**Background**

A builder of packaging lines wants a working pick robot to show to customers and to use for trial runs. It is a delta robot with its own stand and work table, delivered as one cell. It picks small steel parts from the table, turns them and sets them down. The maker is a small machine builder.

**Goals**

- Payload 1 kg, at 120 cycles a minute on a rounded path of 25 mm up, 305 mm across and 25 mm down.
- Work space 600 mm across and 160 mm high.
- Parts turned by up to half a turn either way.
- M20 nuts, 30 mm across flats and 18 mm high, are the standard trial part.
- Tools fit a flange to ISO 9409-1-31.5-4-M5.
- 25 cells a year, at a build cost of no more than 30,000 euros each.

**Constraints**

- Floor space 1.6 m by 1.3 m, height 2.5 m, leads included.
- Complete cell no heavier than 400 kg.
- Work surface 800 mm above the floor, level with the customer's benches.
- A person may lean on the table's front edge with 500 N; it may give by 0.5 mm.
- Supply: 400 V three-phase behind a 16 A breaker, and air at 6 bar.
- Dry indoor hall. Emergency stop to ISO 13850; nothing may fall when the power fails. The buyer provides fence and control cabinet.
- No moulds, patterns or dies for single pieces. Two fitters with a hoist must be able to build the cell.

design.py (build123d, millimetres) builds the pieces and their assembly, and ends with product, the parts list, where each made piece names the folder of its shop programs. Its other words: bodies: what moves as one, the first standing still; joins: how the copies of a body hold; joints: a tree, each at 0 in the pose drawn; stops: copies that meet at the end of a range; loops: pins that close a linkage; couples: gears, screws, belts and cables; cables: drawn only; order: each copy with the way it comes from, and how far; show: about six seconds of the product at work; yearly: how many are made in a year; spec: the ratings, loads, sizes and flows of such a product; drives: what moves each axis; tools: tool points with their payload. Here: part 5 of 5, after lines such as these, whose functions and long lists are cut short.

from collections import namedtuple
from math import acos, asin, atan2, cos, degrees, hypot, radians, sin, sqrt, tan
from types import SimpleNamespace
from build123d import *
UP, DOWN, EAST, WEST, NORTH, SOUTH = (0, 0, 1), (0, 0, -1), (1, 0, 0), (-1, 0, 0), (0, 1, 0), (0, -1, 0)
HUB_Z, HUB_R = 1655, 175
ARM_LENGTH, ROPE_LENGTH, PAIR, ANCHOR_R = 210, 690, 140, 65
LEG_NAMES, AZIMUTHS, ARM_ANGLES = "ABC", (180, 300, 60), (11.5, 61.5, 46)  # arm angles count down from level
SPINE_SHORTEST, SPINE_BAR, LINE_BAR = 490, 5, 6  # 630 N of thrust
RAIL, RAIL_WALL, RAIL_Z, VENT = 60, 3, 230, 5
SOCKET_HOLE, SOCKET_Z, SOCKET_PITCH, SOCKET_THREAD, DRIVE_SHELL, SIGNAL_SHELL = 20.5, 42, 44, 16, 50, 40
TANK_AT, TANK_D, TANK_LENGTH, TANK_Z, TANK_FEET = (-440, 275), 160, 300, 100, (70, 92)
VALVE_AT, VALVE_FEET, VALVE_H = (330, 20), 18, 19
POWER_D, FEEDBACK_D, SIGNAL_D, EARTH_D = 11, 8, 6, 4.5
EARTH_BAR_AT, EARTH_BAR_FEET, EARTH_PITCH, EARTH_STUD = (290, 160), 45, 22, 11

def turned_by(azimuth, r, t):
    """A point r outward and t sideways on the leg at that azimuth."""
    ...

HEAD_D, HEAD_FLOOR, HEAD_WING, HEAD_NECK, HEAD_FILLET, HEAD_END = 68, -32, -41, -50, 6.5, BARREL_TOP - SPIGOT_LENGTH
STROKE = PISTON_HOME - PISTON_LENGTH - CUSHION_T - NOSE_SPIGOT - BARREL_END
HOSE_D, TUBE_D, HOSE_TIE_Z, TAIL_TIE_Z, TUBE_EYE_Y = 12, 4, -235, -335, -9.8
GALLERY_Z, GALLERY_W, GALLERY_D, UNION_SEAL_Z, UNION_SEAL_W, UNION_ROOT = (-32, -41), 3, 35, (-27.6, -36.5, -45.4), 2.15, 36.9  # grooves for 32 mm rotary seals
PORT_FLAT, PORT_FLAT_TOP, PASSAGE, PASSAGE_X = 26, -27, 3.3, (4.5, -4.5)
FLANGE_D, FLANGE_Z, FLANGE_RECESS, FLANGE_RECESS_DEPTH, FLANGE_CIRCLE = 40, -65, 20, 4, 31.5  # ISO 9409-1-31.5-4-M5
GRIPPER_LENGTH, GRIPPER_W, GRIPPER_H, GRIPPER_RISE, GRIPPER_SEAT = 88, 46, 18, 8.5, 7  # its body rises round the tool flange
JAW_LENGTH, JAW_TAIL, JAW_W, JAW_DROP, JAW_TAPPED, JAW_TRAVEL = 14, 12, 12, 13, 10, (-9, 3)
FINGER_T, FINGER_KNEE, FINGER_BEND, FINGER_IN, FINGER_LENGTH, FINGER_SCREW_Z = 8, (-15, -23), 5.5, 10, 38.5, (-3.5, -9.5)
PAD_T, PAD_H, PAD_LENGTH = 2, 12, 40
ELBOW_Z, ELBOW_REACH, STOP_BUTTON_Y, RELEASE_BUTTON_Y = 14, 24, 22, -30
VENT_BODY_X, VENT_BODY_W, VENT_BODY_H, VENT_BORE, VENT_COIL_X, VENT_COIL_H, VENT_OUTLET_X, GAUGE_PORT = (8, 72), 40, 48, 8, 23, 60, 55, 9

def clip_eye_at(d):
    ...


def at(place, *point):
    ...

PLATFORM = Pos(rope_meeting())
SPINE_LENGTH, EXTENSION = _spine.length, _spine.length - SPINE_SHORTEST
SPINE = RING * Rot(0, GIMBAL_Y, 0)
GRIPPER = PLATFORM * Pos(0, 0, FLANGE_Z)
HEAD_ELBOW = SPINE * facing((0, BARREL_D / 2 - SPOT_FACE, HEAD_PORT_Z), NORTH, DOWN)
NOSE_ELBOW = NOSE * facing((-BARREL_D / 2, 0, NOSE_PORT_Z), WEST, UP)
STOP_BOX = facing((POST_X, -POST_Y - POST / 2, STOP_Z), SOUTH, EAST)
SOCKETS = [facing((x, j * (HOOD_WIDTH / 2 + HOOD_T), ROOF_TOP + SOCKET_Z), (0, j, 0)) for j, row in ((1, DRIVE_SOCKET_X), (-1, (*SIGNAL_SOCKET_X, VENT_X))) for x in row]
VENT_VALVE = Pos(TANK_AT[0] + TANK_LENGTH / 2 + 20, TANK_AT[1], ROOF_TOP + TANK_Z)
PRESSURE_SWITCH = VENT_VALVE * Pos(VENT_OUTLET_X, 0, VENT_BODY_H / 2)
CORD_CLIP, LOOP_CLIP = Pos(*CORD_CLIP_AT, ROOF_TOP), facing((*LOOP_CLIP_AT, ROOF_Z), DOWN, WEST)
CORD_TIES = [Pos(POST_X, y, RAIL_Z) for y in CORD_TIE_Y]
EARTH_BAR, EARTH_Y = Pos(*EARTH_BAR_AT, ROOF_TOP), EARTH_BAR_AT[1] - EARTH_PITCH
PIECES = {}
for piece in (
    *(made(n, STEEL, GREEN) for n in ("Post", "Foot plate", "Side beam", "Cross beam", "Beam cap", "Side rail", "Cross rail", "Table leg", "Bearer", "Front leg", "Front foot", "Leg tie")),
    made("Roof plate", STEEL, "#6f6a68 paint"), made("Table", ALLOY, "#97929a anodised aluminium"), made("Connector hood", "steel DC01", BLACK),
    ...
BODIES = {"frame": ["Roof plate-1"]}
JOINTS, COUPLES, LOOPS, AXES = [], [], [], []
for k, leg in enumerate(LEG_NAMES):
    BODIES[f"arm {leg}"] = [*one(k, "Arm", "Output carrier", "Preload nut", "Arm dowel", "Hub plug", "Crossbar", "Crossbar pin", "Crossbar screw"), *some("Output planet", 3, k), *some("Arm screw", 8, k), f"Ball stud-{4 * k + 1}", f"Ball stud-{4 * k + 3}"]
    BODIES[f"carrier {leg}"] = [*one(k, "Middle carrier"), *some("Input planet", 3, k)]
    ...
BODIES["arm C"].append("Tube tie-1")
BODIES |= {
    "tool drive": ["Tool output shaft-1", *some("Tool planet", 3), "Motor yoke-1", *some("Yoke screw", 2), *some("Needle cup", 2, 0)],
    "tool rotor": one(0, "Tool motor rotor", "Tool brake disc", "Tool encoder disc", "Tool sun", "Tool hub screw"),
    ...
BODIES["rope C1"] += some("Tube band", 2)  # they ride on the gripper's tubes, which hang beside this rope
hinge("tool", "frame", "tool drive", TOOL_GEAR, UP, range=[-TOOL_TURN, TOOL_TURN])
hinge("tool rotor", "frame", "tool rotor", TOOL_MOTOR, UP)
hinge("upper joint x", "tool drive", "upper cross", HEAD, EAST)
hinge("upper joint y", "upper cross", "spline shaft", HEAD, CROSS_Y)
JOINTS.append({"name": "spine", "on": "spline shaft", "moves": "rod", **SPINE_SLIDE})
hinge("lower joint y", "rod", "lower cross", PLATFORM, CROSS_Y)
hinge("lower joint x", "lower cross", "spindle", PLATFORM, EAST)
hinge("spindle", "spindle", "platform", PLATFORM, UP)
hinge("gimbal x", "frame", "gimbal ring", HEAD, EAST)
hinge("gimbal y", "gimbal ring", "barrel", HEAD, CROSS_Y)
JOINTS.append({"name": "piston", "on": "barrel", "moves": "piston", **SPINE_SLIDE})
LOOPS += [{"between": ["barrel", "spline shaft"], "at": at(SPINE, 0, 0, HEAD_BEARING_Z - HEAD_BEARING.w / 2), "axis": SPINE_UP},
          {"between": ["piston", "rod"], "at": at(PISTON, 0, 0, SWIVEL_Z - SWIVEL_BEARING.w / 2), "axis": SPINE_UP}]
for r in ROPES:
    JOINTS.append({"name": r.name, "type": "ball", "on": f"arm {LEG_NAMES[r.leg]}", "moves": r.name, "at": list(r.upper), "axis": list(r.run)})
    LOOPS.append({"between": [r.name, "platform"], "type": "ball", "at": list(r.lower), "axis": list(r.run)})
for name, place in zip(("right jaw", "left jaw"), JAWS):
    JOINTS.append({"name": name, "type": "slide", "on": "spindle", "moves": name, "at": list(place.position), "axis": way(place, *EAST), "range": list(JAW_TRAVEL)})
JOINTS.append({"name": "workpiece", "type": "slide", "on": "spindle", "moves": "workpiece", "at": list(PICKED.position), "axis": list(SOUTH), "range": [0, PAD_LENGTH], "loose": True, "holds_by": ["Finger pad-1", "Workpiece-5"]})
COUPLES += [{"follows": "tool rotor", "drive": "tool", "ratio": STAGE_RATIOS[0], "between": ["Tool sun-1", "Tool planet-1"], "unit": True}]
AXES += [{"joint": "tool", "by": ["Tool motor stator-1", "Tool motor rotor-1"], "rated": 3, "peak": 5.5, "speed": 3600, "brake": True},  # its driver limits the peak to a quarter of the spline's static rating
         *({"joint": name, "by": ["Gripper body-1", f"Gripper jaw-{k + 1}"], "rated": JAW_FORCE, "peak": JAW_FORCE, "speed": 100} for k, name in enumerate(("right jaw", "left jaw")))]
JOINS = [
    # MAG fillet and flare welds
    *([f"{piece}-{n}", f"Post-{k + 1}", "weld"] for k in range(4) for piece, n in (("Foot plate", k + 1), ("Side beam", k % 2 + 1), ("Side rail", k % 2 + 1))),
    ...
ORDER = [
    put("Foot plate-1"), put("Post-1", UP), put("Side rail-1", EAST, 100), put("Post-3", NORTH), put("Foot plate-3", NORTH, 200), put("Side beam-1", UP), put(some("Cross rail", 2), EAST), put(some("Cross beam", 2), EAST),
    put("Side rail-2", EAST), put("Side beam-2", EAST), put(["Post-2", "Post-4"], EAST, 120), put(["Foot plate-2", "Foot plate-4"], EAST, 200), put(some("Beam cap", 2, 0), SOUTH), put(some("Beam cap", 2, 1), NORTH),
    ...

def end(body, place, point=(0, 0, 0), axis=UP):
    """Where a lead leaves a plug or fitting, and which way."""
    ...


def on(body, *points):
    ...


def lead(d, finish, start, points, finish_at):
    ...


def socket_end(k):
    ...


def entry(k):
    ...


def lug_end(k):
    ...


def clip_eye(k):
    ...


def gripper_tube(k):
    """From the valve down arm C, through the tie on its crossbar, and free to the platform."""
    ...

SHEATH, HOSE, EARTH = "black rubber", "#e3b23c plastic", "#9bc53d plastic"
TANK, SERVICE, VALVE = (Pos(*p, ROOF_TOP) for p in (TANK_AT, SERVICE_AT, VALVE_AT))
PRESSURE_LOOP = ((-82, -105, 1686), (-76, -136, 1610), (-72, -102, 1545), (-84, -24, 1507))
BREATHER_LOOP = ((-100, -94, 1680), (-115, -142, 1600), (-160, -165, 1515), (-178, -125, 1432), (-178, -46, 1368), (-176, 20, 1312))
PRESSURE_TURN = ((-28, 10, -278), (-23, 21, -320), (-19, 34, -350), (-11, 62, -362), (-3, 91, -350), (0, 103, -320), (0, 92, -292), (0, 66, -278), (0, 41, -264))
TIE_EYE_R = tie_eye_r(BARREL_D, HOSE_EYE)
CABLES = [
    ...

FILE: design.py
    lead(SIGNAL_D, SHEATH, end("frame", PRESSURE_SWITCH, (0, 0, 60)), [*on("frame", (-218, 235, 2200), (-235, 90, 2125), (-255, -55, 2052)), entry(1), *on("frame", (-110, -98, 2020))], socket_end(8)),
    lead(SIGNAL_D, SHEATH, end("frame", VENT_VALVE, (VENT_COIL_X, 0, VENT_COIL_H)), [*on("frame", (-250, 235, 2175), (-266, 60, 2110), (-264, -95, 2045)), entry(2)], socket_end(9)),
    lead(SIGNAL_D, SHEATH, end("frame", VALVE, (0, 50, 28)), [*on("frame", (305, 35, 2048), (262, -42, 2028)), entry(3), *on("frame", (75, -82, 2018))], socket_end(10)),
    lead(SIGNAL_D, "white plastic", end("frame", STOP_BOX, (50, 0, 26), EAST),
         [*on("frame", (722, -528, 1250), (705, -490, 900), (690, -385, 420)), *(end("frame", p, (0, 0, RAIL / 2 + SIGNAL_D / 2 + 1), NORTH) for p in CORD_TIES),
          *on("frame", (690, 380, 330), (705, 490, 400), (640, 535, 500), (578, 518, 610), (568, 515, 720), (551, 515, 864), (578, 515, 976), (579, 515, 1144), (577, 515, 1339), (557, 515, 1461), (563, 515, 1587),
              (595, 515, 1680), (611, 515, 1840), (600, 522, 1960), (585, 490, 1990)),
          end("frame", CORD_CLIP, clip_eye_at(SIGNAL_D), SOUTH), *on("frame", (470, 100, 1982), (400, -80, 1982), (290, -110, 1996)), entry(4), *on("frame", (112, -116, 2018))], socket_end(11)),
    lead(HOSE_D, HOSE, end("frame", SERVICE, (85, 0, 120), EAST), on("frame", (-275, -185, 2080), (-340, -50, 2025), (-590, 85, 2015), (-675, 210, 2055)), end("frame", TANK, (-TANK_LENGTH / 2 - 20, 0, TANK_Z), WEST)),
    lead(HOSE_D, HOSE, end("frame", VENT_VALVE, (VENT_OUTLET_X, -VENT_BODY_W / 2 - 2, 0), SOUTH),
         [*on("frame", (-216, 205, 2075), (-250, 100, 2045), (-272, 5, 2020)), entry(0), *on("frame", (-95, -62, 2005), (-40, -88, 1950), (-44, -78, 1875), (-48, -50, 1790)), clip_eye(0), *on("frame", *PRESSURE_LOOP[:2]), *on("barrel", *PRESSURE_LOOP[2:]),
          end("barrel", SPINE, (-TIE_EYE_R, 0, HOSE_TIE_Z), DOWN), *on("barrel", *(at(SPINE, *p) for p in PRESSURE_TURN)), end("barrel", SPINE, (0, TIE_EYE_R, HOSE_TIE_Z), UP)], end("barrel", HEAD_ELBOW, (8, 0, ELBOW_Z), EAST)),
    lead(HOSE_D, HOSE, end("frame", SOCKETS[-1], (0, 0, -SOCKET_THREAD), DOWN), [*on("frame", (-58, -112, 1985), (-70, -82, 1905), (-62, -40, 1792)), clip_eye(1), *on("frame", *BREATHER_LOOP[:2]), *on("barrel", *BREATHER_LOOP[2:])],
         end("barrel", NOSE_ELBOW, (8, 0, ELBOW_Z), EAST)),
    lead(SIGNAL_D, "#58a7c4 plastic", end("frame", SERVICE, (0, 0, 156)), on("frame", (-380, -235, 2190), (-100, -150, 2100), (230, -75, 2070), (385, -20, 1995)), end("frame", VALVE, (30, 0, VALVE_H / 2), EAST)),
    gripper_tube(0), gripper_tube(1),
    lead(EARTH_D, EARTH, lug_end(2), on("frame", (238, EARTH_BAR_AT[1], 2005), (210, EARTH_BAR_AT[1], 2052)), lug_end(0)),
    lead(EARTH_D, EARTH, lug_end(3), on("frame", (480, EARTH_Y, 1992), (665, EARTH_Y, 1992), (697, EARTH_Y, 1965)), lug_end(1)),
]


# ---------------------------------------------------------------- the work cycle
def reach(x, y, lift, turn, seconds):
    """A move that brings the tool to x, y, so far above its height as drawn."""
    move = {"tool": turn}
    for leg, azimuth, drawn in zip(LEG_NAMES, AZIMUTHS, ARM_ANGLES):
        (r, t), drop = turned_by(-azimuth, x, y), HUB_Z - PLATFORM.position.Z - lift
        r += ANCHOR_R - HUB_R
        angle = atan2(drop, r) - acos((r * r + t * t + drop * drop + ARM_LENGTH**2 - ROPE_LENGTH**2) / (2 * ARM_LENGTH * hypot(r, drop)))
        move[f"arm {leg}"] = round(degrees(angle) - drawn, 2)
    return {"move": move, "seconds": seconds}


def jaws(opening):
    return {"move": {"right jaw": opening, "left jaw": opening}, "seconds": 0.2}


HOME, LIFT = tuple(PLATFORM.position)[:2], 80
SHOW = [reach(*HOME, LIFT, 0, 0.3)]
for station, turn in (((90, -60), 180), ((-190, -150), -180)):
    SHOW += [reach(*station, LIFT, turn, 0.7), reach(*station, 0, turn, 0.3), jaws(JAW_TRAVEL[1]), jaws(0), reach(*station, LIFT, turn, 0.3)]
SHOW += [reach(200, 180, 2 * LIFT, 0, 0.9), reach(*HOME, LIFT, 0, 0.7), reach(*HOME, 0, 0, 0.3), jaws(JAW_TRAVEL[1]), jaws(0)]

product = {
    "name": "Cable-driven delta pick robot in its cell",
    "yearly": 25,
    "pieces": PIECES,
    "bodies": BODIES,
    "joins": JOINS,
    "joints": JOINTS,
    "stops": [{"joint": "piston", "at": -EXTENSION, "between": ["Piston-1", "Cushion-2"]}, {"joint": "piston", "at": STROKE - EXTENSION, "between": ["Piston-1", "Cushion-1"]}],
    "loops": LOOPS,
    "couples": COUPLES,
    "drives": AXES,
    "tools": [{"on": "Gripper body-1", "at": at(GRIPPER, 0, 0, PAD_H / 2 - GRIPPER_H - FINGER_LENGTH), "payload_kg": 1}],
    "cables": CABLES,
    "order": ORDER,
    "show": SHOW,
    "spec": {
        "grams": 366000,
        "volts": 400,
        "watts": 4700,
        "loads": [{"in": "Barrel-1", "bar": LINE_BAR}],
        "mates": [["Spindle-1", f"PCD {FLANGE_CIRCLE}"]],
        "flows": [{"of": "air", "bar": SPINE_BAR, "in": at(HEAD_ELBOW, 4, 0, ELBOW_Z), "out": at(SPINE, 14, 0, HEAD_END - 20), "bore": 5},
                  *({"of": "air", "bar": LINE_BAR, "in": at(PLATFORM, PORT_FLAT + 3, 0, z), "out": at(GRIPPER, x, 0, -3), "bore": 1} for x, z in zip(PASSAGE_X, GALLERY_Z))],
    },
}
